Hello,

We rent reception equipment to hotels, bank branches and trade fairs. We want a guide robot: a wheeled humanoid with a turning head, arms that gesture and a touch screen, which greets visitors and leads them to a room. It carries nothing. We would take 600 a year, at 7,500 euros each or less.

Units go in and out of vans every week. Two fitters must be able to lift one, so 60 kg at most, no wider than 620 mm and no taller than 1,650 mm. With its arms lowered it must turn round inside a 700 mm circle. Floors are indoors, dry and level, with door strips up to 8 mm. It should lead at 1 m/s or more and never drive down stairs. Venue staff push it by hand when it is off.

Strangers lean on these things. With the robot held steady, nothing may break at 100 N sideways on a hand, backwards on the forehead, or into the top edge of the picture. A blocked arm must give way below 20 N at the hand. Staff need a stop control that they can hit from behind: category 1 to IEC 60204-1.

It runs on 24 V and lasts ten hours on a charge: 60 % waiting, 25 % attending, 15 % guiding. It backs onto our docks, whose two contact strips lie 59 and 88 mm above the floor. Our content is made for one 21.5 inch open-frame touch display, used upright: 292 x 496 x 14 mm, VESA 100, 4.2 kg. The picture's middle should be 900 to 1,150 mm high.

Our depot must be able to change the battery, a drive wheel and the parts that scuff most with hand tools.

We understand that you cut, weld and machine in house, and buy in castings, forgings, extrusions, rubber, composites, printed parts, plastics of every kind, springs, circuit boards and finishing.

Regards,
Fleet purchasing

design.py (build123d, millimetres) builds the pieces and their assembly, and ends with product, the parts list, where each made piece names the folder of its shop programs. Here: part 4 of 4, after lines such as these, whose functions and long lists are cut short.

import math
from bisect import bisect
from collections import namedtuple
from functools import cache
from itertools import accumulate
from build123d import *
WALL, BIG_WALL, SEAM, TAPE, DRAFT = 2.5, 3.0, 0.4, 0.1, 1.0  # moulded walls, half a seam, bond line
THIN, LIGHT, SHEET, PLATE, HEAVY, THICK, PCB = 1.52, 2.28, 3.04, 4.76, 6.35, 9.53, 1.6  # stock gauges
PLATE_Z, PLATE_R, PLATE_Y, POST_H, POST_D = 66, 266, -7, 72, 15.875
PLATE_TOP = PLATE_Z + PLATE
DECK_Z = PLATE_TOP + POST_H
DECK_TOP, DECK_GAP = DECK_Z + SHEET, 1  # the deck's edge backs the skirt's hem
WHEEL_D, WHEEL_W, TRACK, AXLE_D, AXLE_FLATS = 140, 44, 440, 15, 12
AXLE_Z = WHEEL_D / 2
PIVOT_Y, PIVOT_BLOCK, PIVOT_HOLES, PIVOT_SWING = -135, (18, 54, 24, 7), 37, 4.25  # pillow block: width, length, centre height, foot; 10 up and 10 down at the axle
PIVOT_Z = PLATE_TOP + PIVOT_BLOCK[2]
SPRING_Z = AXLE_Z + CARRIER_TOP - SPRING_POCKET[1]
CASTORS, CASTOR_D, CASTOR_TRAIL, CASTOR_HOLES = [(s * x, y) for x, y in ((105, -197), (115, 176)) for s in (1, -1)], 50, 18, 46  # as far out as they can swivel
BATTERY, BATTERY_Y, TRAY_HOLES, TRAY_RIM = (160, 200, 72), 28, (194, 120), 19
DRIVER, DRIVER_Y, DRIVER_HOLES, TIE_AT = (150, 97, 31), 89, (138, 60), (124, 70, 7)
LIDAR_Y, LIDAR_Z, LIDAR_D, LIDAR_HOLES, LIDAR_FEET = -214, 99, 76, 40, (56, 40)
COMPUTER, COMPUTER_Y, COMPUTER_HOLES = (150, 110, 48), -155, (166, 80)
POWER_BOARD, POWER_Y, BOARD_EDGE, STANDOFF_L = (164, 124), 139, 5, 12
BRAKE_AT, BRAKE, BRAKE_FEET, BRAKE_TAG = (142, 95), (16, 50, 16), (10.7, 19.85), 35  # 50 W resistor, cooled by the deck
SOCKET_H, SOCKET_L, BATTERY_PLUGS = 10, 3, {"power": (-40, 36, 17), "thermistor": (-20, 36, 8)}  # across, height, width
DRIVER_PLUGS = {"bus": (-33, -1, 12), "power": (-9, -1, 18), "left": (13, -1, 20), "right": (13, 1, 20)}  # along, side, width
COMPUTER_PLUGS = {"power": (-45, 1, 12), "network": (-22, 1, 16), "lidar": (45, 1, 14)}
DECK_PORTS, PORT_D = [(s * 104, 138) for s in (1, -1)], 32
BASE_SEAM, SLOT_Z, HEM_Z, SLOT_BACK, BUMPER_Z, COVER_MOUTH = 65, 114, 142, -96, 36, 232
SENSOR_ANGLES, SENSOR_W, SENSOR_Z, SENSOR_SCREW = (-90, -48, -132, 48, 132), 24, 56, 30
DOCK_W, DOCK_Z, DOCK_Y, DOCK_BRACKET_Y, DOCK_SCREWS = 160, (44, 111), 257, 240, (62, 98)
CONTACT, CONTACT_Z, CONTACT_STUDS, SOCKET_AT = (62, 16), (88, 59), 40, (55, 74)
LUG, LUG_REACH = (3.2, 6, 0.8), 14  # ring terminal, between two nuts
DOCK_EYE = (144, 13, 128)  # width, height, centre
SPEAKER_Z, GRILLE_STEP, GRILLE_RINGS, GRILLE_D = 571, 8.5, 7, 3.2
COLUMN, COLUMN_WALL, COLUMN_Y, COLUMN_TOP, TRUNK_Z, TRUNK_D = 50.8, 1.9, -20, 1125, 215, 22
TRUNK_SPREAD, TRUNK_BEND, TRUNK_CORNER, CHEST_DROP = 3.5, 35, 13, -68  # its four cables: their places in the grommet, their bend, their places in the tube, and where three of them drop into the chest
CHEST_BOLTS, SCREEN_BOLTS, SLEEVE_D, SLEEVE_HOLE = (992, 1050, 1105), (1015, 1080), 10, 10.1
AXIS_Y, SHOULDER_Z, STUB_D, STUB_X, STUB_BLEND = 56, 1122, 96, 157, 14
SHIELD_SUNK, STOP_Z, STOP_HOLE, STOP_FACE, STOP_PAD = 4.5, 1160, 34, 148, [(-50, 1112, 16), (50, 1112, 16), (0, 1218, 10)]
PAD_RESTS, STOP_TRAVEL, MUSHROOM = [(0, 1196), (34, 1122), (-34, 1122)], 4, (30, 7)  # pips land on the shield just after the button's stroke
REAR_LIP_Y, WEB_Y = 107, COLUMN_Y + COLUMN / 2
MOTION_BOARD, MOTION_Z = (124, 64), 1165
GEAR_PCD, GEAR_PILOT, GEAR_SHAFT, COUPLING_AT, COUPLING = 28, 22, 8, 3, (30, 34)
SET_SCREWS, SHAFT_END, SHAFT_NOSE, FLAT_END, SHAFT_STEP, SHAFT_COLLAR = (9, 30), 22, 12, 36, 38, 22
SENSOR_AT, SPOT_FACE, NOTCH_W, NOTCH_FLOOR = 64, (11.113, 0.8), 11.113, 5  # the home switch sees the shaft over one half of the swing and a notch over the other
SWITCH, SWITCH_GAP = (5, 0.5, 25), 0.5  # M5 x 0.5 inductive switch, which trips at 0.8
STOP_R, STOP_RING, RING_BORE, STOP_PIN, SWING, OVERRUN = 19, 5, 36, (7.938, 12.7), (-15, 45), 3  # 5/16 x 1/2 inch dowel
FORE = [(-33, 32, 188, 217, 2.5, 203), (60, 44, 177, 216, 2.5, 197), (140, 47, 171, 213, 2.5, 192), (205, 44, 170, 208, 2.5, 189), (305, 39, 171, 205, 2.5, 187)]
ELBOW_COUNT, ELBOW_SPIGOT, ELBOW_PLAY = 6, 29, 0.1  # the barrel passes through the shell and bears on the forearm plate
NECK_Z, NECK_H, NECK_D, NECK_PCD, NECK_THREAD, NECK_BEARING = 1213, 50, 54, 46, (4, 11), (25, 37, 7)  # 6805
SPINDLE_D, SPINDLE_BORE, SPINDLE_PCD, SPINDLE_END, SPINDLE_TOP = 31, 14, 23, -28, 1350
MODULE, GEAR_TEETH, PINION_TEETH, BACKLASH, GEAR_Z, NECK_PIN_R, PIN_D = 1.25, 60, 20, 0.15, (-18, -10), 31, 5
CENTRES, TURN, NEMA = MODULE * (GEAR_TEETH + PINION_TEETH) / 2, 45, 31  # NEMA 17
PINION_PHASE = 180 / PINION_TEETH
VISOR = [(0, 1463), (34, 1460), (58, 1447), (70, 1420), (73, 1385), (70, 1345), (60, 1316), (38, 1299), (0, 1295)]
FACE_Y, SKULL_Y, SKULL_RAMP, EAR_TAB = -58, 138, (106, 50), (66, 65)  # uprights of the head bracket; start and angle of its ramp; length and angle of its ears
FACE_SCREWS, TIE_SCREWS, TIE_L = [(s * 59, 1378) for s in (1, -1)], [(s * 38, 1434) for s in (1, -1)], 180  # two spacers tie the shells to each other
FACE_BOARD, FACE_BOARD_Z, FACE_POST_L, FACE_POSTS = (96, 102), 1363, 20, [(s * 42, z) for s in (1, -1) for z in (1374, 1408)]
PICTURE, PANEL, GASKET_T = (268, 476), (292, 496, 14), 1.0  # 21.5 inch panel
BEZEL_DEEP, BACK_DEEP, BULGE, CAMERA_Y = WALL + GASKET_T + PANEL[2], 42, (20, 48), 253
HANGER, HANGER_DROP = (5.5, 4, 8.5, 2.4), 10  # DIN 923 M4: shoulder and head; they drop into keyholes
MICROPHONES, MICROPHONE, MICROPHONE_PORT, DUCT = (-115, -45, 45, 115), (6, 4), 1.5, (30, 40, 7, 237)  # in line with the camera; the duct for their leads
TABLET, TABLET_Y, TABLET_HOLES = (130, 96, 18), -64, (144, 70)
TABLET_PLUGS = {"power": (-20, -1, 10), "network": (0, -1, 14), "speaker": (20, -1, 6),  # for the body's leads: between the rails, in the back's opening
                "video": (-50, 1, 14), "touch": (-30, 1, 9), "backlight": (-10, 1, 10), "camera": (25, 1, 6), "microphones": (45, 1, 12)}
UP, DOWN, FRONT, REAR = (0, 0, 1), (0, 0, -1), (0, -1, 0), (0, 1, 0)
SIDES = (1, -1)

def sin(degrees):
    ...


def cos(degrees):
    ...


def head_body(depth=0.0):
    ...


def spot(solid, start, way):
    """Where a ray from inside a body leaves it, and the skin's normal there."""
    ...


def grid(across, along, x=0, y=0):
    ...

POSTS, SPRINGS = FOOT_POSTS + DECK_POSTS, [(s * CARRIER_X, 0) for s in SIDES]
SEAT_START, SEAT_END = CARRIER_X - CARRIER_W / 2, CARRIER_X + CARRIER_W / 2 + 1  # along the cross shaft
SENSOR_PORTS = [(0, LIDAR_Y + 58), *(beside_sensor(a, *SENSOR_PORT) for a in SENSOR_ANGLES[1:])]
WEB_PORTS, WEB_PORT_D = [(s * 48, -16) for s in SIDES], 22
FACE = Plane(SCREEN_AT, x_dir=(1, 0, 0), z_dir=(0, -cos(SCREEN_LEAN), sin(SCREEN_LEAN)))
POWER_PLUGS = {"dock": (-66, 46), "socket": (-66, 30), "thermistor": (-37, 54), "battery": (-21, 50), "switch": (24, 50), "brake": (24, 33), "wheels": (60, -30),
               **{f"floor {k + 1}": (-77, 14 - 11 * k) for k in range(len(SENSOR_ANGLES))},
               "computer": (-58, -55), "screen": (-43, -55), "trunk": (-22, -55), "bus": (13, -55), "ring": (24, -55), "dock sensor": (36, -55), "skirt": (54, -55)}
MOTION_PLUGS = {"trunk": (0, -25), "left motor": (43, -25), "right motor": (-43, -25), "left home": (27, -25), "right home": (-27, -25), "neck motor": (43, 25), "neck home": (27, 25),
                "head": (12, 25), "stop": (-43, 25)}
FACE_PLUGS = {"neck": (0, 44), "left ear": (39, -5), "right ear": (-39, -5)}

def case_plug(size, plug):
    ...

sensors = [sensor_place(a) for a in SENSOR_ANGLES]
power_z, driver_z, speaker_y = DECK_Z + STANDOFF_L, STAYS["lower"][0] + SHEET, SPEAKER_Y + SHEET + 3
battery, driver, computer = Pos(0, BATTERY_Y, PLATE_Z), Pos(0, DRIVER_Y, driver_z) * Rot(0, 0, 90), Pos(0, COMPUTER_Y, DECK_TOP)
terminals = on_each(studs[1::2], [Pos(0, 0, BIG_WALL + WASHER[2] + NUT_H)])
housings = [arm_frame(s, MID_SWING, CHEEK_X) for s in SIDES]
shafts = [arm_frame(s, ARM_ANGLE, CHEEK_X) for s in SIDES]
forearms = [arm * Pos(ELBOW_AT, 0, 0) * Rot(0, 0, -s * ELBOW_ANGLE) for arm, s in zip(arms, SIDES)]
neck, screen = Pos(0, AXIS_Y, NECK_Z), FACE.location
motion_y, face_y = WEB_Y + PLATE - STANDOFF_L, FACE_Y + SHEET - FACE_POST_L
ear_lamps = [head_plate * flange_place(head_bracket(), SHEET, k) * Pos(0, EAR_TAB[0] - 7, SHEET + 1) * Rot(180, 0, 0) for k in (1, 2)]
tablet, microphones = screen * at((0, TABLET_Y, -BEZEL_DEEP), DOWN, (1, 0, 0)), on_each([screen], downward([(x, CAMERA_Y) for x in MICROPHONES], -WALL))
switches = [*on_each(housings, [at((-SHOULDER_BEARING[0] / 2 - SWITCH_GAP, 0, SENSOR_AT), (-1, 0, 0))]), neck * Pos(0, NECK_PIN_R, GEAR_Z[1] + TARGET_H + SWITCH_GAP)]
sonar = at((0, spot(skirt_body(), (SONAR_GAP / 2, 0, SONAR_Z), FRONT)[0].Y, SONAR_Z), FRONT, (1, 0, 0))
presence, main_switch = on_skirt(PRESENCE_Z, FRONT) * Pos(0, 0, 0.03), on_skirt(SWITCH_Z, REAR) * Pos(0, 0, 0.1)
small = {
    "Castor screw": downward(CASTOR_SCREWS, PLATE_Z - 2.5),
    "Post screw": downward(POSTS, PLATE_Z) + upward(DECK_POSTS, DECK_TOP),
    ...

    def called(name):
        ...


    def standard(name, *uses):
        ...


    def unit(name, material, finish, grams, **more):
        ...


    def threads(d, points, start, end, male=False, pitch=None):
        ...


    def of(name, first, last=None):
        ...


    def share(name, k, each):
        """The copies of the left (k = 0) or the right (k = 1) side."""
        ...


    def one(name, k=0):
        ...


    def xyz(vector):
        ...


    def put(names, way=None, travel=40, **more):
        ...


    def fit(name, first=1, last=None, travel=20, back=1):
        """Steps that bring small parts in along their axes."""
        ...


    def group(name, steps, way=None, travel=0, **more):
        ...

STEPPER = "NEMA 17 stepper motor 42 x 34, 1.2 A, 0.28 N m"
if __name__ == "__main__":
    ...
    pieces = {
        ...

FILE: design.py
        "Shoulder coupling": unit("torque-limiting jaw coupling 30 x 34, bores 8 and 12, set to slip at 4 N m", "aluminium", "aluminium", 50,
                                  threads=[{"male": False, "d": 4, "pitch": 0.7, "from": [-r, 0, z - COUPLING_AT], "to": [-COUPLING[0] / 2, 0, z - COUPLING_AT]} for r, z in zip((4, 6), SET_SCREWS)]),
        "Stop pin": unit("hardened dowel pin 5/16 x 1/2 inch", "steel", "steel", 5),
        "Circlip": unit("circlip DIN 471 17 x 1", "spring steel", "blackened steel", 1, flexible=True),
        "Home sensor": unit("inductive home switch M5 x 0.5, 0.8 mm, 24 V NPN", "steel", "nickel", 3, threads=threads(SWITCH[0], [(0, 0)], 0, SWITCH[2], True, SWITCH[1])),
        called("Hanger screw"): unit("slotted shoulder screw DIN 923 M4 x 4", "steel", "zinc steel", 2, threads=threads(4, [(0, 0)], 0, -6, True)),
        "Head tie": unit("hexagon spacer M3 x 180, male and female", "aluminium", "aluminium", 13, threads=threads(3, [(0, 0)], 0, -6, True) + threads(3, [(0, 0)], TIE_L, TIE_L - 10)),
        "Neck motor": unit(STEPPER, "steel", "black paint", 223, threads=threads(3, grid(NEMA, NEMA), 0, -6)),
        "Neck motor shaft": unit(STEPPER, "steel", "steel", 7),
        "Ear lamp": {"bought": "LED 5", "finish": "#3c55ff plastic"},
        **standard("BEARING 6003", "Shoulder bearing outer", "Shoulder bearing inner"),
        **standard("BEARING 6805", "Neck bearing outer", "Neck bearing inner"),
        **standard("ORING 33x4", "Elbow ring"),
        **standard("JACK 5.5x2.1", "Charging socket"),
        **standard("ISO4035 M8x1", "Socket nut"),
        **standard("ISO4035 M5x0.5", "Home sensor nut"),
        **standard("FOOT 16x5", "Rebound buffer"),
        **standard("ISO2338 5x24", "Pivot pin"),
        **standard("ISO2338 6x60", "Guide pin"),
        **standard("ISO2338 5x16", "Neck stop pin"),
        **standard("ISO2338 5x10", "Home target", "Housing dowel"),
        **standard("ISO4026 M4x8", "Coupling screw"),
        **standard("ISO4026 M5x8", "Gear screw"),
        **standard("ISO4026 M3x6", "Pinion screw"),
        **standard("ISO7380 M3x6", "Driver screw", "Lidar screw", "Computer screw", "Board screw", "Speaker screw", "Torso screw", "Tablet screw", "Face screw", "Resistor screw"),
        **standard("ISO7380 M3x10", "Panel screw"),
        **standard("ISO7380 M3x12", "Tie screw"),
        **standard("ISO7380 M3x8", "Motor screw"),
        **standard("ISO7380 M3x16", "Sensor screw"),
        **standard("ISO7380 M4x6", "Bracket screw"),
        **standard("ISO7380 M4x8", "Castor screw", "Tray screw", "Bumper screw", "Waist screw", "Back screw"),
        **standard("ISO7380 M4x10", "Neck screw", "Display screw"),
        **standard("ISO7380 M5x12", "Pivot screw"),
        **standard("ISO7380 M4x16", "Hub screw", "Elbow screw"),
        **standard("ISO7380 M6x16", "Post screw"),
        **standard("ISO4762 M4x12", "Housing screw"),
        **standard("ISO4762 M5x16", "Axle screw"),
        **standard("ISO4762 M6x20", "Foot screw"),
        **standard("ISO4762 M6x65", "Column bolt"),
        **standard("ISO7040 M6", "Column nut"),
        **standard("ISO10642 M3x12", "Skirt screw"),
        **standard("ISO10642 M3x6", "Hatch screw"),
        **standard("TAPPING 2.9x9.5", "Shield screw"),
        **standard("TAPPING 2.9x13", "Dock screw", "Cover screw", "Arm screw", "Screen screw", "Skull screw"),
        **standard("TAPPING 2.9x19", "Spine screw", "Forearm screw"),
        **standard("STUD M3x16", "Contact stud"),
        **standard("ISO7089 M3", "Contact washer"),
        **standard("DIN137 M3", "Spring washer"),
        **standard("ISO4032 M3", "Contact nut"),
        **standard("STANDOFF M3x12", "Standoff"),
        **standard("STANDOFF M3x20", "Face standoff"),
        **standard("INSERT M3x4", "Insert"),
    }

    bodies = {"frame": ["Bottom plate-1"], "cradle": ["Pivot shaft-1"]}
    joints = [{"name": "suspension", "type": "hinge", "on": "frame", "moves": "cradle", "at": [0, PIVOT_Y, PIVOT_Z], "axis": [1, 0, 0], "range": [-PIVOT_SWING, PIVOT_SWING]}]  # under 0 in a dip
    stops = [{"joint": "suspension", "at": s * PIVOT_SWING, "between": ["Wheel carrier-1", buffer]} for s, buffer in zip(SIDES, ("Bump stop-1", "Rebound buffer-1"))]
    drives, joins, springs, rolling = [], [], [], []
    seated = ("press", "glue")  # the outer rings of a shaft's two bearings; the second is bedded in a medium-strength retaining compound
    for k, (hand, s) in enumerate(zip(("left", "right"), SIDES)):
        bodies["cradle"] += [*(one(n, k) for n in ("Wheel carrier", "Pivot pin", "Axle cap", "Hub motor stator")), *share("Axle screw", k, 2)]
        bodies[f"{hand} wheel"] = [one("Hub motor wheel", k)]
        bodies[f"{hand} arm"] = [*(one(n, k) for n in ("Shoulder shaft", "Shoulder gearmotor shaft", "Shoulder coupling", "Circlip", "Stop pin", "Arm spine", "Upper arm inner", "Upper arm outer", "Upper arm cover",
                                                       "Elbow barrel", "Elbow ring", "Forearm plate", "Forearm outer", "Forearm inner", "Forearm cover")),
                                 *share("Shoulder bearing inner", k, 2), *share("Coupling screw", k, 2), *share("Hub screw", k, 4), *share("Elbow screw", k, 2 * ELBOW_COUNT),
                                 *share("Spine screw", k, 3), *share("Arm screw", k, 4), *share("Forearm screw", k, 2)]
        joints += [{"name": f"{hand} wheel", "type": "hinge", "on": "cradle", "moves": f"{hand} wheel", "at": [s * TRACK / 2, 0, AXLE_Z], "axis": [1, 0, 0]},
                   {"name": f"{hand} shoulder", "type": "hinge", "on": "frame", "moves": f"{hand} arm", "at": [s * STUB_X, AXIS_Y, SHOULDER_Z], "axis": [-1, 0, 0], "range": SWING}]
        drives += [{"joint": f"{hand} wheel", "by": [one("Hub motor stator", k), one("Hub motor wheel", k)], "rated": 4, "peak": 10, "speed": 985, "brake": False},
                   {"joint": f"{hand} shoulder", "by": [one("Shoulder gearmotor", k), one("Shoulder gearmotor shaft", k)], "rated": 3.5, "peak": 4, "speed": 45, "brake": False}]
        springs.append({"copy": one("Suspension spring", k), "from": ["frame", [*SPRINGS[k], DECK_Z]], "to": ["cradle", [*SPRINGS[k], SPRING_Z]]})
        rolling.append([f"{hand} wheel", one("Hub motor wheel", k)])
        for n in (2 * k, 2 * k + 1):
            joins += [[one("Shoulder bearing outer", n), one("Shoulder housing", k), seated[n % 2]], [one("Shoulder bearing inner", n), one("Shoulder shaft", k), "press"],
                      [one("Housing dowel", n), one("Shoulder housing", k), "press"]]
        joins += [[one("Pivot pin", k), one("Wheel carrier", k), "press"], [one("Pivot pin", k), "Pivot shaft-1", "press"], [one("Rebound buffer", k), "Bottom plate-1", "glue"],
                  [one("Stop pin", k), one("Shoulder shaft", k), "press"], [one("Circlip", k), one("Shoulder shaft", k), "snap"],
                  [one("Elbow ring", k), one("Elbow barrel", k), "press"],  # stretched over it
                  [one("Upper arm cover", k), one("Upper arm outer", k), "glue"], [one("Forearm cover", k), one("Forearm outer", k), "glue"],  # double-sided tape
                  [one("Neck bearing outer", k), "Neck housing-1", seated[k]], [one("Neck bearing inner", k), "Neck spindle-1", "press"], [one("Cable bush", k), "Neck spindle-1", "press"],
                  [one("Gusset", k), "Column-1", "weld"], [one("Gusset", k), "Column foot-1", "weld"],  # MIG fillets
                  [f"Ear lens {hand}-1", "Head rear-1", "glue"], [one("Ear lamp", k), "Head bracket-1", "glue"], [one("Deck grommet", k), "Deck-1", "snap"],
                  [one("Web grommet", k), "Chest frame-1", "snap"], [one("Foam strip", k), "Deck-1", "glue"], [one("Cable tie", k), "Bottom plate-1", "glue"],
                  [f"Side trim {hand}-1", f"Side panel {hand}-1", "glue"]]
    for k, (x, y) in enumerate(CASTORS):
        bodies[f"castor fork {k + 1}"], bodies[f"castor wheel {k + 1}"] = [one("Castor fork", k)], [one("Castor wheel", k)]
        joints += [{"name": f"castor swivel {k + 1}", "type": "hinge", "on": "frame", "moves": f"castor fork {k + 1}", "at": [x, y, PLATE_Z - 7], "axis": UP},
                   {"name": f"castor roll {k + 1}", "type": "hinge", "on": f"castor fork {k + 1}", "moves": f"castor wheel {k + 1}", "at": [x, y + CASTOR_TRAIL, CASTOR_D / 2], "axis": [1, 0, 0]}]
        rolling.append([f"castor roll {k + 1}", one("Castor wheel", k)])
    bodies["head"] = [*(one(n) for n in ("Neck spindle", "Neck gear", "Gear screw", "Neck stop pin", "Home target", "Head bracket", "Head grommet", "Face board", "Head rear", "Head front", "Face mask",
                                           "Visor", "Ear lens left", "Ear lens right")),
                      *of("Neck bearing inner", 1, 2), *of("Cable bush", 1, 2), *of("Ear lamp", 1, 2), *of("Neck screw", 7, 10), *of("Face standoff", 1, 4), *of("Board screw", 11, 14),
                      *of("Skull screw", 1, 3), *of("Face screw", 1, 2), *of("Insert", 7, 8), *of("Head tie", 1, 2), *of("Tie screw", 1, 2)]
    bodies["neck rotor"] = ["Neck motor shaft-1", "Neck pinion-1", one("Pinion screw")]
    joints += [{"name": "head turn", "type": "hinge", "on": "frame", "moves": "head", "at": [0, AXIS_Y, NECK_Z + NECK_H], "axis": UP, "range": [-TURN, TURN]},
               {"name": "neck rotor", "type": "hinge", "on": "frame", "moves": "neck rotor", "at": [CENTRES, AXIS_Y, NECK_Z], "axis": UP}]
    bodies["stop pad"], button = ["Stop button plunger-1", "Stop button head-1", "Stop pad-1", *of("Guide pin", 1, 2)], ["Stop button plunger-1", "Emergency stop button-1"]
    joints.append({"name": "stop button", "type": "slide", "on": "frame", "moves": "stop pad", "at": [0, REAR_LIP_Y, STOP_Z], "axis": FRONT, "range": [0, STOP_TRAVEL], "holds_by": button})  # it latches at both ends
    stops += [{"joint": "stop button", "at": end, "between": button} for end in (0, STOP_TRAVEL)]
    drives.append({"joint": "head turn", "by": ["Neck motor-1", "Neck motor shaft-1"], "rated": 0.6, "peak": 0.75, "speed": 60, "brake": False})
    joins += [*([one(n), "Column-1", "weld"] for n in ("Column foot", "Lower stay", "Upper stay", "Waist plate")),  # MIG fillets
              *([copy, host, "press"] for names, host in ((of("Standoff", 1, 6), "Deck-1"), (of("Standoff", 7, 10), "Chest frame-1"), (of("Face standoff", 1, 4), "Head bracket-1"))
                for copy in names),  # self-clinching
              *([one("Insert", k), host, "press"] for k, host in enumerate([*of("Skirt block", 5, 6), *of("Skirt block", 11, 14), "Head rear-1", "Head rear-1"])),  # knurled, and pressed in hot
              *([one("Skirt block", k), "Skirt front-1" if k < 6 else "Skirt rear-1", "glue"] for k in range(14)),  # methacrylate, set on a pin through each hole
              *([copy, "Screen bezel-1", "glue"] for copy in of("Microphone", 1, 4)),
              *([one("Contact stud", k), one("Dock contact", k // 2), "press"] for k in range(4)),  # self-clinching
              ["Neck stop pin-1", "Neck gear-1", "press"], ["Home target-1", "Neck gear-1", "press"], ["Column grommet-1", "Column-1", "snap"],
              ["Stop pad-1", "Stop button head-1", "snap"], *([copy, "Stop pad-1", "glue"] for copy in of("Guide pin", 1, 2)), *([copy, "Chest frame-1", "press"] for copy in of("Stop guide", 1, 2)),
              ["Face mask-1", "Head front-1", "glue"],  # tape that peels off for service
              *([one("Crush sleeve", k), "Column-1", "weld"] for k in range(5)),  # TIG, ground flush
              *([one("Sensor grommet", k), "Bottom plate-1", "snap"] for k in range(5)), ["Head grommet-1", "Head bracket-1", "snap"], ["Edge strip-1", "Column-1", "glue"],
              ["Light ring-1", "Bumper-1", "glue"], ["Dock sensor-1", "Base cover-1", "glue"], ["Sonar bezel-1", "Skirt front-1", "glue"], ["Sonar-1", "Sonar bezel-1", "glue"],
              ["Visor-1", "Face mask-1", "glue"], ["Camera-1", "Screen bezel-1", "glue"], ["Display gasket-1", "Screen bezel-1", "glue"]]

    def wheel_steps(k):
        out = (SIDES[k], 0, 0)
        return [put(one("Wheel carrier", k), out, 50), *fit("Pivot pin", k + 1, k + 1, 30), put(one("Pivot block", k), out, 25),
                put([one("Hub motor stator", k), one("Hub motor wheel", k)], DOWN, 20), put(one("Axle cap", k), DOWN, 10), *fit("Axle screw", 2 * k + 1, 2 * k + 2)]

    def block_steps(first, inserts):
        """A skirt half's four plain blocks, then those with an insert."""
        inward = lambda k: -Plane(small["Skirt block"][k - 1]).z_dir
        return [*fit("Skirt block", first, first + 3, back=-1),
                *(step for k, n in enumerate(inserts, first + 4) for step in group(f"block {k}", [put(of("Skirt block", k)), *fit("Insert", n, n)], inward(k), 20))]

    def shoulder_steps(k):
        out, back = (SIDES[k], 0, 0), -Plane(shafts[k]).x_dir
        rings = lambda n: [one("Shoulder bearing outer", 2 * k + n), one("Shoulder bearing inner", 2 * k + n)]
        shaft = [put(one("Shoulder shaft", k)), *fit("Stop pin", k + 1, k + 1), put(rings(1), (-SIDES[k], 0, 0), 70)]  # the hub lies on the anvil, and a sleeve drives the inner ring
        cartridge = [put(one("Shoulder housing", k)), *fit("Housing dowel", 2 * k + 1, 2 * k + 2), put(rings(0), (-SIDES[k], 0, 0), 70),
                     *group(f"shaft {k + 1}", shaft, out, 75), put(one("Circlip", k), (-SIDES[k], 0, 0), 62),  # a tube in the housing's mouth backs the first bearing's inner ring
                     *(put(one(n, k), -Plane(housings[k]).x_dir, 20) for n in ("Home sensor", "Home sensor nut"))]
        return [put([one("Shoulder gearmotor", k), one("Shoulder gearmotor shaft", k)], path=[[-SIDES[k] * 21, 0, 0], [0, 0, -190]]), *fit("Motor screw", 4 * k + 1, 4 * k + 4),
                put(one("Shoulder coupling", k), out, 20), put(one("Coupling screw", 2 * k), back, 12), *group(f"shoulder cartridge {k + 1}", cartridge, out, 45),
                *fit("Housing screw", 4 * k + 1, 4 * k + 4, 16), put(one("Coupling screw", 2 * k + 1), back, 12)]

    def arm_steps(k):
        out, inward = (SIDES[k], 0, 0), (-SIDES[k], 0, 0)
        elbow = lambda end: fit("Elbow screw", (2 * k + end) * ELBOW_COUNT + 1, (2 * k + end + 1) * ELBOW_COUNT)
        forearm = [put(one("Forearm outer", k)), put(one("Elbow barrel", k), out, 16), put(one("Forearm plate", k), inward, 20), *elbow(1), put(one("Elbow ring", k), out, 25),
                   put(one("Forearm inner", k), inward, 40), *fit("Forearm screw", 2 * k + 1, 2 * k + 2, 30), put(one("Forearm cover", k), out, 20)]
        inner = [put(one("Upper arm inner", k)), put(one("Arm spine", k), out, 40), *fit("Spine screw", 3 * k + 1, 3 * k + 3), *group(f"forearm {k + 1}", forearm, inward, 70), *elbow(0)]
        return [*group(f"arm {k + 1}", inner, out, 60), *fit("Hub screw", 4 * k + 1, 4 * k + 4), put(one("Upper arm outer", k), out, 60), *fit("Arm screw", 4 * k + 1, 4 * k + 4, 40), put(one("Upper arm cover", k), out, 20)]

    out_of_screen = FACE.z_dir
    neck_rings = lambda n: [one("Neck bearing outer", n), one("Neck bearing inner", n)]
    order = [
        put("Bottom plate-1"),
        *(put([one(n, k) for n in ("Castor plate", "Castor fork", "Castor wheel")], DOWN, 20) for k in range(4)), *fit("Castor screw", travel=10),
        put(of("Post", 1, 10), UP, 10), *fit("Post screw", 1, 10), put(of("Rebound buffer", 1, 2), UP, 80),
        *group("cradle", [put("Pivot shaft-1"), *wheel_steps(0), *wheel_steps(1)], UP, 150), *fit("Pivot screw", travel=40), put(of("Suspension spring", 1, 2), UP, 10),
        put(of("Cable tie", 1, 2), UP, 80), *group("lidar", [put("Lidar bracket-1"), put("Lidar-1", UP, 10), *fit("Lidar screw", travel=10)], DOWN, 80), *fit("Bracket screw", 1, 4),
        put(of("Sensor grommet", 1, 5), DOWN, 12), put(of("Floor sensor", 1, 5), DOWN, 20), *fit("Sensor screw"), put("Bumper-1", DOWN, 150), *fit("Bumper screw", travel=40), put("Light ring-1", DOWN, 40),
        *group("dock", [put("Dock panel-1"), *(step for k in range(2) for step in group(f"contact {k + 1}", [put(one("Dock contact", k)), *fit("Contact stud", 2 * k + 1, 2 * k + 2, back=-1)], REAR, 15)),
                        *fit("Contact sleeve"), *fit("Contact washer"), *fit("Contact nut", 1, 4), *fit("Ring terminal"), *fit("Spring washer"), *fit("Contact nut", 5, 6),
                        put("Charging socket-1", REAR, 20), put("Socket nut-1", FRONT, 15), put("Dock bracket-1", FRONT, 15), *fit("Dock screw")], UP, 110), *fit("Bracket screw", 5, 6),
        *group("base cover", [put("Base cover-1"), put("Dock sensor-1", REAR, 30)], UP, 100),
        *group("deck", [put("Deck-1"), *fit("Standoff", 1, 6, back=-1), put(of("Deck grommet", 1, 2), UP, 10), put(of("Foam strip", 1, 2), DOWN, 10), put(of("Bump stop", 1, 2), DOWN, 15)], UP, 40),
        *fit("Post screw", 11, 16), *fit("Cover screw"),  # the deck is pressed down on the two springs while its screws go in
        *group("battery", [put("Battery tray-1"), put("Battery-1", UP, 30)], DOWN, 85), *fit("Tray screw"),  # its leads are plugged in through the opening behind it; the fuse goes in last
        put("Brake resistor-1", UP, 20), *fit("Resistor screw"),
        *group("column", [put("Column-1"), put("Column foot-1", DOWN, 10), put(of("Gusset", 1, 2), UP, 10), put("Lower stay-1", UP, 900), put("Upper stay-1", UP, 640), put("Waist plate-1", UP, 190),
                          put(of("Crush sleeve", 1, 3), REAR, 60), put(of("Crush sleeve", 4, 5), (1, 0, 0), 60), put("Column grommet-1", REAR, 10), put("Edge strip-1", UP, 12)], UP, 20),
        *fit("Foot screw", travel=25), put("Wheel driver-1", UP, 20), *fit("Driver screw"),
        put("Navigation computer-1", UP, 20), *fit("Computer screw"), put("Power board-1", UP, 20), *fit("Board screw", 1, 6), put("Speaker-1", path=[[0, 8, 0], [0, 0, -130]]), *fit("Speaker screw"),
        *group("skirt front", [put("Skirt front-1"), *block_steps(1, (1, 2)), put("Sonar bezel-1", FRONT, 15), put("Sonar-1", REAR, 25), put("Presence sensor-1", Plane(presence).z_dir, 25),
                               put("Presence sensor nut-1", -Plane(presence).z_dir, 20)], FRONT, 300), *fit("Skirt screw", 1, 4),
        *group("skirt rear", [put("Skirt rear-1"), *block_steps(7, (3, 4, 5, 6))], REAR, 300), *fit("Skirt screw", 5, 8),
        *(step for hand, s in zip(("left", "right"), SIDES) for step in group(f"{hand} panel", [put(f"Side panel {hand}-1"), put(f"Side trim {hand}-1", (s, 0, 0), 140)], (s, 0, 0), 140)),
        *fit("Panel screw"),
        put("Waist-1", UP, 400), *fit("Waist screw"),
        *group("chest", [put("Chest frame-1"), *fit("Standoff", 7, 10, back=-1), put(of("Web grommet", 1, 2), FRONT, 10),
                         *group("neck cartridge", [put("Neck housing-1"), put(neck_rings(0), DOWN, 10),
                                                   *group("spindle", [put("Neck spindle-1"), put(neck_rings(1), DOWN, 80)], UP, 80),  # a tube backs the lower bearing's inner ring
                                                   put("Cable bush-1", DOWN, 12), put("Cable bush-2", UP, 10)], UP, 35), *fit("Neck screw", 1, 4),
                         put(["Neck motor-1", "Neck motor shaft-1"], UP, 35), *fit("Motor screw", 9, 12), put("Home sensor-3", UP, 12), put("Home sensor nut-3", DOWN, 10),
                         *group("neck gear", [put("Neck gear-1"), put(["Neck stop pin-1", "Home target-1"], UP, 18)], DOWN, 240), put(one("Gear screw"), (-1, 0, 0), 12),
                         put("Neck pinion-1", DOWN, 240), put(one("Pinion screw"), (cos(PINION_PHASE), sin(PINION_PHASE), 0), 10),
                         put(button, REAR, 30), put("Stop button nut-1", FRONT, 25), *fit("Stop guide", travel=30), *shoulder_steps(0), *shoulder_steps(1),
                         put("Motion board-1", FRONT, 20), *fit("Board screw", 7, 10)], REAR, 60),
        *fit("Column bolt", 1, 3, 70), *fit("Column nut", 1, 3), put("Screen bracket left-1", (1, 0, 0), 20), put("Screen bracket right-1", (-1, 0, 0), 20), *fit("Column bolt", 4, 5, 70), *fit("Column nut", 4, 5),
        put("Neck collar-1", UP, 100), *fit("Neck screw", 5, 6, 65),
        put("Torso front-1", FRONT, 230), *fit("Torso screw", travel=50),
        *group("screen", [put("Screen bezel-1"), put(["Camera-1", *of("Microphone", 1, 4)], -out_of_screen, 25), put("Display gasket-1", -out_of_screen, 25), put("Display-1", -out_of_screen, 25), put("Screen computer-1", -out_of_screen, 20),
                          *fit("Tablet screw"), put("Screen back-1", -out_of_screen, 40), *fit("Screen screw"), *fit("Hanger screw")],
               path=[xyz(FACE.y_dir * HANGER_DROP), xyz(out_of_screen * 30)]), *fit("Display screw", travel=290),  # its three leads are plugged in before it is hung
        put("Torso rear-1", REAR, 200), *fit("Back screw", travel=110), put("Back shield-1", REAR, 90), *fit("Shield screw"),
        put("Stop button head-1", REAR, 15), *group("stop pad", [put("Stop pad-1"), *fit("Guide pin")], REAR, 65),
        *arm_steps(0), *arm_steps(1),
        *group("head bracket", [put("Head bracket-1"), *fit("Face standoff", back=-1, travel=25), *(put(one("Ear lamp", k), -Plane(ear_lamps[k]).z_dir, 12) for k in range(2))], UP, 10), *fit("Neck screw", 7, 10),
        *group("head rear", [put("Head rear-1"), put("Ear lens left-1", (1, 0, 0), 15), put("Ear lens right-1", (-1, 0, 0), 15), *fit("Insert", 7, 8), *fit("Head tie")], REAR, 200), *fit("Skull screw"),
        put("Head grommet-1", FRONT, 10), put("Face board-1", FRONT, 20), *fit("Board screw", 11, 14), put("Head front-1", FRONT, 130), *fit("Face screw", travel=50), *fit("Tie screw", travel=50),
        *group("face", [put("Face mask-1"), put("Visor-1", FRONT, 60)], FRONT, 60),
        *group("hatch", [put("Hatch-1"), put("Main switch-1", Plane(main_switch).z_dir, 35), put("Main switch nut-1", -Plane(main_switch).z_dir, 30)], REAR, 150), *fit("Hatch screw"),
    ]

    def cable(d, finish, first, last, *points, on=("frame",)):
        """It leaves its first point along first, meets its last along last and passes an Axis along it; on: the bodies of its points, the last of them for all that follow."""
        given, points = points, [p.position if isinstance(p, Axis) else Vector(p) for p in points]
        ways = [Vector(first), *(p.direction if isinstance(p, Axis) else (b - a).normalized() + (c - b).normalized() for p, a, b, c in zip(given[1:], points, points[1:], points[2:])), Vector(last)]
        return {"d": d, "finish": finish, "through": [[on[min(k, len(on) - 1)], xyz(p), xyz(way.normalized())] for k, (p, way) in enumerate(zip(points, ways))]}

    def power(name, high=7):
        return POWER_PLUGS[name][0], POWER_Y + POWER_PLUGS[name][1], power_z + PCB + high

    def motion(name):
        return MOTION_PLUGS[name][0], motion_y - PCB - 7, MOTION_Z + MOTION_PLUGS[name][1]

    def face(name):
        return FACE_PLUGS[name][0], face_y - PCB - 6, FACE_BOARD_Z + FACE_PLUGS[name][1]

    def on_place(place, *point):
        return (place * Pos(*point)).position

    def deck_port(side, angle, out=8):
        """Down through a grommet, at one of its places."""
        x, y = side * (DECK_PORTS[0][0] + out * cos(angle)), DECK_PORTS[0][1] + out * sin(angle)
        return [(x, y, DECK_TOP + 24), (x, y, DECK_Z + 1), (x, y, DECK_Z - 18)]

    def web_port(side, angle):
        x, z = side * (WEB_PORTS[0][0] + 5 * cos(angle)), SHOULDER_Z + WEB_PORTS[0][1] + 5 * sin(angle)
        return [(x, WEB_Y - 12, z), (x, WEB_Y + 2, z), (x, WEB_Y + 10, z)]

    def up_column(side, rear):
        """In through the grommet, round a wide bend, and up a rear (1) or a front (-1) corner past the bolts."""
        x, z, r = side * TRUNK_SPREAD, TRUNK_Z + rear * TRUNK_SPREAD, TRUNK_BEND - rear * TRUNK_SPREAD
        mouth = WEB_Y - COLUMN_WALL
        corner = [Axis((side * TRUNK_CORNER, COLUMN_Y + rear * TRUNK_CORNER, high), UP) for high in (360, 900, CHEST_BOLTS[1])]
        return [Axis((x, WEB_Y + 10, z), FRONT), Axis((x, mouth, z), FRONT), Axis((x, mouth - r, z + r), UP), *corner]

    def over_column(x, y, to_x, high):
        """From a corner, in a half circle over the column's front wall."""
        r = (y - CHEST_DROP) / 2
        return [Axis((x, y, high - r), UP), Axis(((x + to_x) / 2, y - r, high), FRONT), Axis((to_x, CHEST_DROP, high - r), DOWN)]

    def from_floor_sensor(k):
        under_lidar = [(0, LIDAR_Y + y, SENSOR_Z - 2) for y in (0, 46)] * (k == 0)
        return [on_place(sensors[k], -SENSOR_SCREW - 6, 0, 2), *under_lidar, *((*SENSOR_PORTS[k], PLATE_Z + z) for z in (-5, 2, 10))]

    def plugged(place, size, plug):
        """Straight into a case's socket."""
        x, y, z = case_plug(size, plug)
        return [on_place(place, x, y + plug[1] * reach, z) for reach in (SOCKET_L + 5, 0)]

    def to_driver(name, out):
        """Up past the shelf, and in to the wheel driver's flank."""
        x, y, z = end = plugged(driver, DRIVER, DRIVER_PLUGS[name])[-1]
        return [(math.copysign(out, x), y, driver_z - 40), (math.copysign(out, x), y, driver_z - 8), end]

    def to_computer(name):
        return plugged(computer, COMPUTER, COMPUTER_PLUGS[name])

    def to_battery(name):
        x, z, _ = BATTERY_PLUGS[name]
        return [on_place(battery, x, BATTERY[1] / 2 + reach, z) for reach in (SOCKET_L + 7, 0)]

    def to_terminal(k):
        return [on_place(terminals[k], LUG_REACH + 12, 0, 14), on_place(terminals[k], LUG_REACH, 0, LUG[1] / 3)]

    def to_tablet(name, *points):
        """Through points in the screen's own axes to a socket of its computer."""
        return [*(on_place(screen, *point) for point in points), *plugged(tablet, TABLET, TABLET_PLUGS[name])]

    def from_chest(name):
        """A loop in the chest, long enough to plug the lead in while the screen is held 150 before it; then down between the display's rails."""
        x = TABLET_PLUGS[name][0]
        loop_ = [Axis((x * 0.7, y, z), way) for y, z, way in ((-66, 1024, DOWN), (-86, 1004, FRONT), (-106, 1024, UP), (-106, 1057, UP), (-126, 1077, FRONT))]
        return [*loop_, *to_tablet(name, (x, 40, -29))]

    def down_duct(name, x):
        """Round the panel's top edge, down its back and round the computer."""
        way = [(x, CAMERA_Y, -15), (x, CAMERA_Y - 4, -21), (x, CAMERA_Y - 16, -21), (x, 200, -22), (76 + x / 2, 130, -24), (88 + x / 2, 0, -25), (88 + x / 2, -115, -25), (TABLET_PLUGS[name][0] + 18, -148, -26)]
        return to_tablet(name, *way)

    # Rails
    # 24 V battery, 23 A at most: 30 A fuse and main switch on the power board. The dock (6 A) and the charging socket (5 A) feed it through diodes, with a bleeder before them, and a shunt;
    #   the controller reads both their voltages, the charging current and the pack's thermistor, and doesn't drive while the cord is in
    # 24 V motors, 20 A at most: two 30 A relays in series feed the wheel driver (18 A with both hub motors at their peak; Hall sensors and encoder on each channel) and, through a 3 A fuse,
    #   the motion board (2 A). The second relay closes when a resistor has charged the bus; the controller reads the bus at each start and stop, and so finds a welded contact
    # Motion board: three A4988 drivers, each with its own enable line, and three home switches. A forced arm slips its coupling, and its switch, which the shaft passes at mid swing, finds it again
    # Stop button: each of its two contacts feeds one relay's coil, through the trunk. The first also holds the wheel driver's quick-stop input, so the servos brake at once; capacitors keep
    #   the relays in for 0.8 s, then all five motors are cut and the wheels' bus lies on the brake resistor (32 W when pushed at 1 m/s). The computers stay on
    # 12 V, 2 A: navigation computer (lidar by USB); 12 V, 5 A: screen computer (display, camera, four microphones, loudspeaker: 2.9 A at full level; Ethernet to the navigation computer)
    # 5 V, 2 A: chassis controller, floor and dock sensors, sonar, presence sensor; 5 V, 1 A on the motion board: face board and ear lamps; 24 V from the 0.5 A fuse, switched: light ring
    # Draw over a day's work: 60 % waiting at 30 W (display and light ring dimmed, computers idle, arms let down and all steppers off), 25 % attending at 55 W, 15 % guiding at 72 W.
    #   That is 43 W, or 10 hours from nine tenths of the pack; attending without a pause it lasts 7.8 hours
    # RS485 joins the navigation computer, the power board, the wheel driver and the motion board
    RED, LEAD, DATA = "red rubber", "black rubber", "grey rubber"
    INWARD, DOWN_SCREEN = (-1, 0, 0), -FACE.y_dir
    cables = [
        cable(7, RED, UP, FRONT, power("battery", 15), (-48, 182, 208), (-92, 154, 202), *deck_port(-1, 90), (-84, 162, 104), (-54, 160, 102), *to_battery("power")),
        cable(2, DATA, UP, FRONT, power("thermistor", 12), (-58, 178, 196), (-94, 146, 192), *deck_port(-1, 0, 0), (-76, 166, 116), (-30, 166, 110), *to_battery("thermistor")),
        cable(7, RED, UP, Plane(main_switch).z_dir, power("switch", 15), (40, 186, 215), (68, 180, 262), (70, 172, 320), (50, 130, 400), (22, 105, 470), on_place(main_switch, 0, 0, -48),
              on_place(main_switch, 0, 0, -26)),
        cable(7, RED, UP, INWARD, power("wheels", 15), (66, 100, 212), *to_driver("power", 78)),
        cable(3, DATA, UP, INWARD, power("bus"), (30, 74, 212), *to_driver("bus", 72)),
        *(cable(2.5, RED, UP, (0, -s, 0), power("brake", 12), (50, 170 + s * 4, 200), (120, 150 + s * 14, 196), *way, (BRAKE_AT[0], BRAKE_AT[1] + s * BRAKE_TAG, DECK_TOP + BRAKE[2] / 2))
          for s, way in ((1, [(142, 152, 168)]), (-1, [(142, 90, 184), (142, 48, 170)]))),
        *(cable(6, LEAD, (-s, 0, 0), (-s, 0, 0), (s * SEAT_START, 0, AXLE_Z), (s * 146, 4, 77), (s * 126, 28, 86), *((s * TIE_AT[0], TIE_AT[1] + y, PLATE_TOP + TIE_AT[2]) for y in (-8, 8)),
                (s * 116, 112, 90), *deck_port(s, 270)[::-1], (s * 98, 120, 210), *to_driver(hand, 78), on=("cradle", "frame")) for hand, s in zip(("left", "right"), SIDES)),
        cable(3, RED, UP, INWARD, power("dock", 10), (-76, 176, 186), (-92, 152, 184), *deck_port(-1, 150), (-64, 168, 112), (-2, 208, 92), *to_terminal(0)),
        cable(3, LEAD, UP, INWARD, power("dock", 10), (-78, 174, 182), (-90, 146, 180), *deck_port(-1, 195), (-80, 146, 108), (-56, 172, 88), (-24, 172, 68), (-2, 205, 56), *to_terminal(1)),
        cable(4, RED, UP, REAR, power("socket", 10), (-76, 164, 184), (-96, 148, 188), *deck_port(-1, 30), (-66, 176, 120), (14, 190, 98), (48, 222, 78), (SOCKET_AT[0], DOCK_Y - 13, SOCKET_AT[1])),

        cable(3, RED, UP, REAR, power("ring"), (40, 94, 188), (82, 128, 194), *deck_port(1, 200), (60, 158, 100), (34, 172, 68), (36, 205, 38), (40, PLATE_Y + 260, BUMPER_Z - 4)),
        cable(3, DATA, UP, REAR, power("dock sensor"), (50, 96, 184), (84, 134, 190), *deck_port(1, 150), (70, 168, 112), (42, 205, 126), (44, 246, DOCK_EYE[2])),
        cable(4, LEAD, REAR, FRONT, (20, LIDAR_Y + 32, LIDAR_Z + 6), (30, -164, 92), (56, -142, 79), (84, -124, 80), (132, -60, 104), (134, 80, 110), *deck_port(1, 330)[::-1], (104, 100, 190), (98, -20, 180), (56, -70, 172),
              *to_computer("lidar")),
        *(cable(2, DATA, -Plane(sensors[k]).x_dir, DOWN, *from_floor_sensor(k), *way, *deck_port(s, angle)[::-1], *over, power(f"floor {k + 1}", 20), power(f"floor {k + 1}", 6)) for k, s, angle, way, over in (
            (0, -1, 230, [(-12, -148, 81), (-40, -134, 79), (-130, -90, 86), (-138, 0, 100), (-130, 90, 108)], [(-88, 143, 184)]),
            (1, 1, 20, [(152, -152, 81), (142, -130, 80), (140, -60, 92), (139, 0, 102), (134, 105, 100)], [(80, 140, 202), (-50, 142, 202)]),
            (2, -1, 312, [(-152, -152, 81), (-142, -130, 80), (-141, -60, 92), (-141, 0, 104), (-134, 90, 112)], [(-92, 131, 186)]),
            (3, 1, 45, [(134, 156, 100)], [(80, 136, 206), (-50, 121, 204)]),
            (4, -1, 345, [(-136, 150, 100)], [(-92, 120, 188)]))),
        cable(4, LEAD, UP, FRONT, power("computer"), (-70, 70, 186), (-96, -20, 182), (-58, -70, 172), *to_computer("power")),
        cable(3, DATA, UP, FRONT, power("skirt"), (64, 72, 205), (92, -20, 235), (66, -120, 310), (14, -165, 430), on_place(sonar, 0, 0, -15)),
        cable(3, DATA, UP, Plane(presence).z_dir, power("skirt"), (68, 76, 205), (98, -20, 235), (80, -105, 310), (74, -105, 640), (16, -130, 720), on_place(presence, 0, 0, -16)),
        cable(6, LEAD, UP, REAR, power("trunk"), *up_column(1, -1), (13, -39, 1106), (7, -35, 1127), (2, -24, 1137), motion("trunk")),  # it swings wide, from the far corner
        cable(4.5, RED, UP, DOWN_SCREEN, power("screen", 12), *up_column(-1, -1), *over_column(-14, -29, -14, 1134), *from_chest("power")),
        cable(5, "blue rubber", REAR, DOWN_SCREEN, to_computer("network")[-1], Axis((-52, -68, 184), (-1, 0, 0.5)), (-84, -20, 212), Axis((-44, 52, 222), (1, 0, 0)), *up_column(-1, 1),
              *over_column(-13, -7, 0, 1141), *from_chest("network")),
        cable(3, LEAD, REAR, DOWN_SCREEN, (14, speaker_y + 46, SPEAKER_Z - 14), (30, -96, 520), (50, -95, 300), (70, -50, 258), Axis((32, 42, 228), INWARD), *up_column(1, 1),
              *over_column(18, -7, 16, 1138), *from_chest("speaker")),
        *(cable(d, LEAD, FACE.y_dir - out_of_screen, FACE.y_dir, *to_tablet(name, (TABLET_PLUGS[name][0], TABLET_Y - 100, -BEZEL_DEEP))) for d, name in ((5, "video"), (3, "touch"), (4, "backlight"))),
        cable(2, LEAD, -out_of_screen, FACE.y_dir, on_place(screen, 0, CAMERA_Y, -WALL - 6), *down_duct("camera", 0)),
        *(cable(2, DATA, -out_of_screen, FACE.y_dir, on_place(place, 0, 0, MICROPHONE[1]), *(on_place(screen, x * f, CAMERA_Y + abs(x) / 60, -12) for f in (0.9, 0.4)), *down_duct("microphones", x / 11))
          for x, place in zip(MICROPHONES, microphones)),
        *(cable(4, LEAD, FRONT, REAR, motion(f"{hand} motor"), (s * 45, -29, 1124), *web_port(s, 210), (s * 36, AXIS_Y - 21, 1108)) for hand, s in zip(("left", "right"), SIDES)),
        *(cable(3, DATA, FRONT, Plane(place).x_dir, motion(f"{hand} home"), (s * 36, -26, 1129), *web_port(s, 90), (s * 56, 26, 1140), (s * 72, 60, 1168), on_place(place, -43, 0, 20),
                on_place(place, -42, 0, SENSOR_AT - 7), on_place(switch, 0, 0, SWITCH[2])) for hand, s, place, switch in zip(("left", "right"), SIDES, housings, switches)),
        cable(4, LEAD, FRONT, REAR, motion("neck motor"), (46, -28, 1210), (CENTRES, 0, 1236), (CENTRES, AXIS_Y - 21, 1238)),
        cable(3, DATA, FRONT, DOWN, motion("neck home"), (18, -24, 1212), (-20, 14, 1232), (-38, 58, 1242), (-14, 86, 1248), on_place(switches[2], 0, 0, SWITCH[2])),
        cable(3.5, RED, FRONT, REAR, motion("stop"), (-52, -30, 1172), (-57, -30, 1120), *web_port(-1, 330), (-46, 26, 1122), (-30, 32, 1152), (-8, 64, STOP_Z), (0, REAR_LIP_Y - 24, STOP_Z)),
        cable(3.5, LEAD, FRONT, REAR, motion("head"), (34, -34, 1170), (57, -32, 1120), *web_port(1, 330), (46, 26, 1122), (26, 32, 1152), (4, 50, 1166), (0, AXIS_Y, NECK_Z + SPINDLE_END), (0, AXIS_Y, 1270),
              (0, AXIS_Y, SPINDLE_TOP), (4, 40, 1392), (16, -30, 1429), (17, FACE_Y, 1430), (9, -86, 1421), face("neck"), on=("frame",) * 10 + ("head",)),
        *(cable(2, "blue rubber", FRONT, Plane(lamp).z_dir, face(f"{hand} ear"), (s * 45, -86, 1353), (s * 54, -68, 1348), (s * 54, -20, 1362), (s * 26, 50, 1412), on_place(lamp, 0, 0, -14), on_place(lamp, 0, 0, -4), on=("head",))
          for hand, s, lamp in zip(("left", "right"), SIDES, ear_lamps)),
    ]
    hands = [xyz((frame * Pos(FORE[-1][0] - 2, 0, FORE[-1][5] + 2)).position) for frame in forearms]
    product = {
        "name": "Amy humanoid reception and guide robot on wheels",
        "yearly": 600,
        "pieces": pieces,
        "bodies": bodies,
        "joins": joins,
        "joints": joints,
        "stops": stops,
        "bends": [[one(buffer, k), one("Wheel carrier", k)] for buffer in ("Bump stop", "Rebound buffer") for k in range(2)],
        "springs": springs,
        "couples": [{"follows": "neck rotor", "drive": "head turn", "ratio": -GEAR_TEETH / PINION_TEETH, "between": ["Neck pinion-1", "Neck gear-1"]}],
        "drives": drives,
        "tools": [{"on": one("Forearm outer", k), "at": hands[k], "payload_kg": 0} for k in range(2)],  # the hands only gesture
        "rolls": {"along": FRONT, "wheels": rolling},
        "cables": cables,
        "order": order,
        "show": [{"light": True, "seconds": 0.5},
                 {"move": {"roll": 500}, "seconds": 1.5},
                 {"move": {"head turn": 40, "left shoulder": 45, "right shoulder": -12}, "seconds": 1.4},
                 {"move": {"head turn": -40, "left shoulder": -12, "right shoulder": 45}, "seconds": 1.6},
                 {"move": {"head turn": 0, "left shoulder": 0, "right shoulder": 0, "roll": 0}, "seconds": 1.5}],
        "spec": {"size": [560, None, 1500], "grams": 49000, "volts": 24, "watts": 48, "run_hours": 10,
                 "loads": [*({"on": one("Forearm outer", k), "newtons": 100, "way": [SIDES[k], 0, 0], "at": hands[k]} for k in range(2)),  # a visitor's hand
                           {"on": "Head front-1", "newtons": 100, "way": xyz(Vector(REAR)), "at": xyz(spot(head_body(), (0, 0, VISOR[0][1] + 10), FRONT)[0])},
                           {"on": "Display-1", "newtons": 100, "way": xyz(-out_of_screen), "at": xyz(on_place(screen, 0, PICTURE[1] / 2, -WALL - GASKET_T))}]},
    }
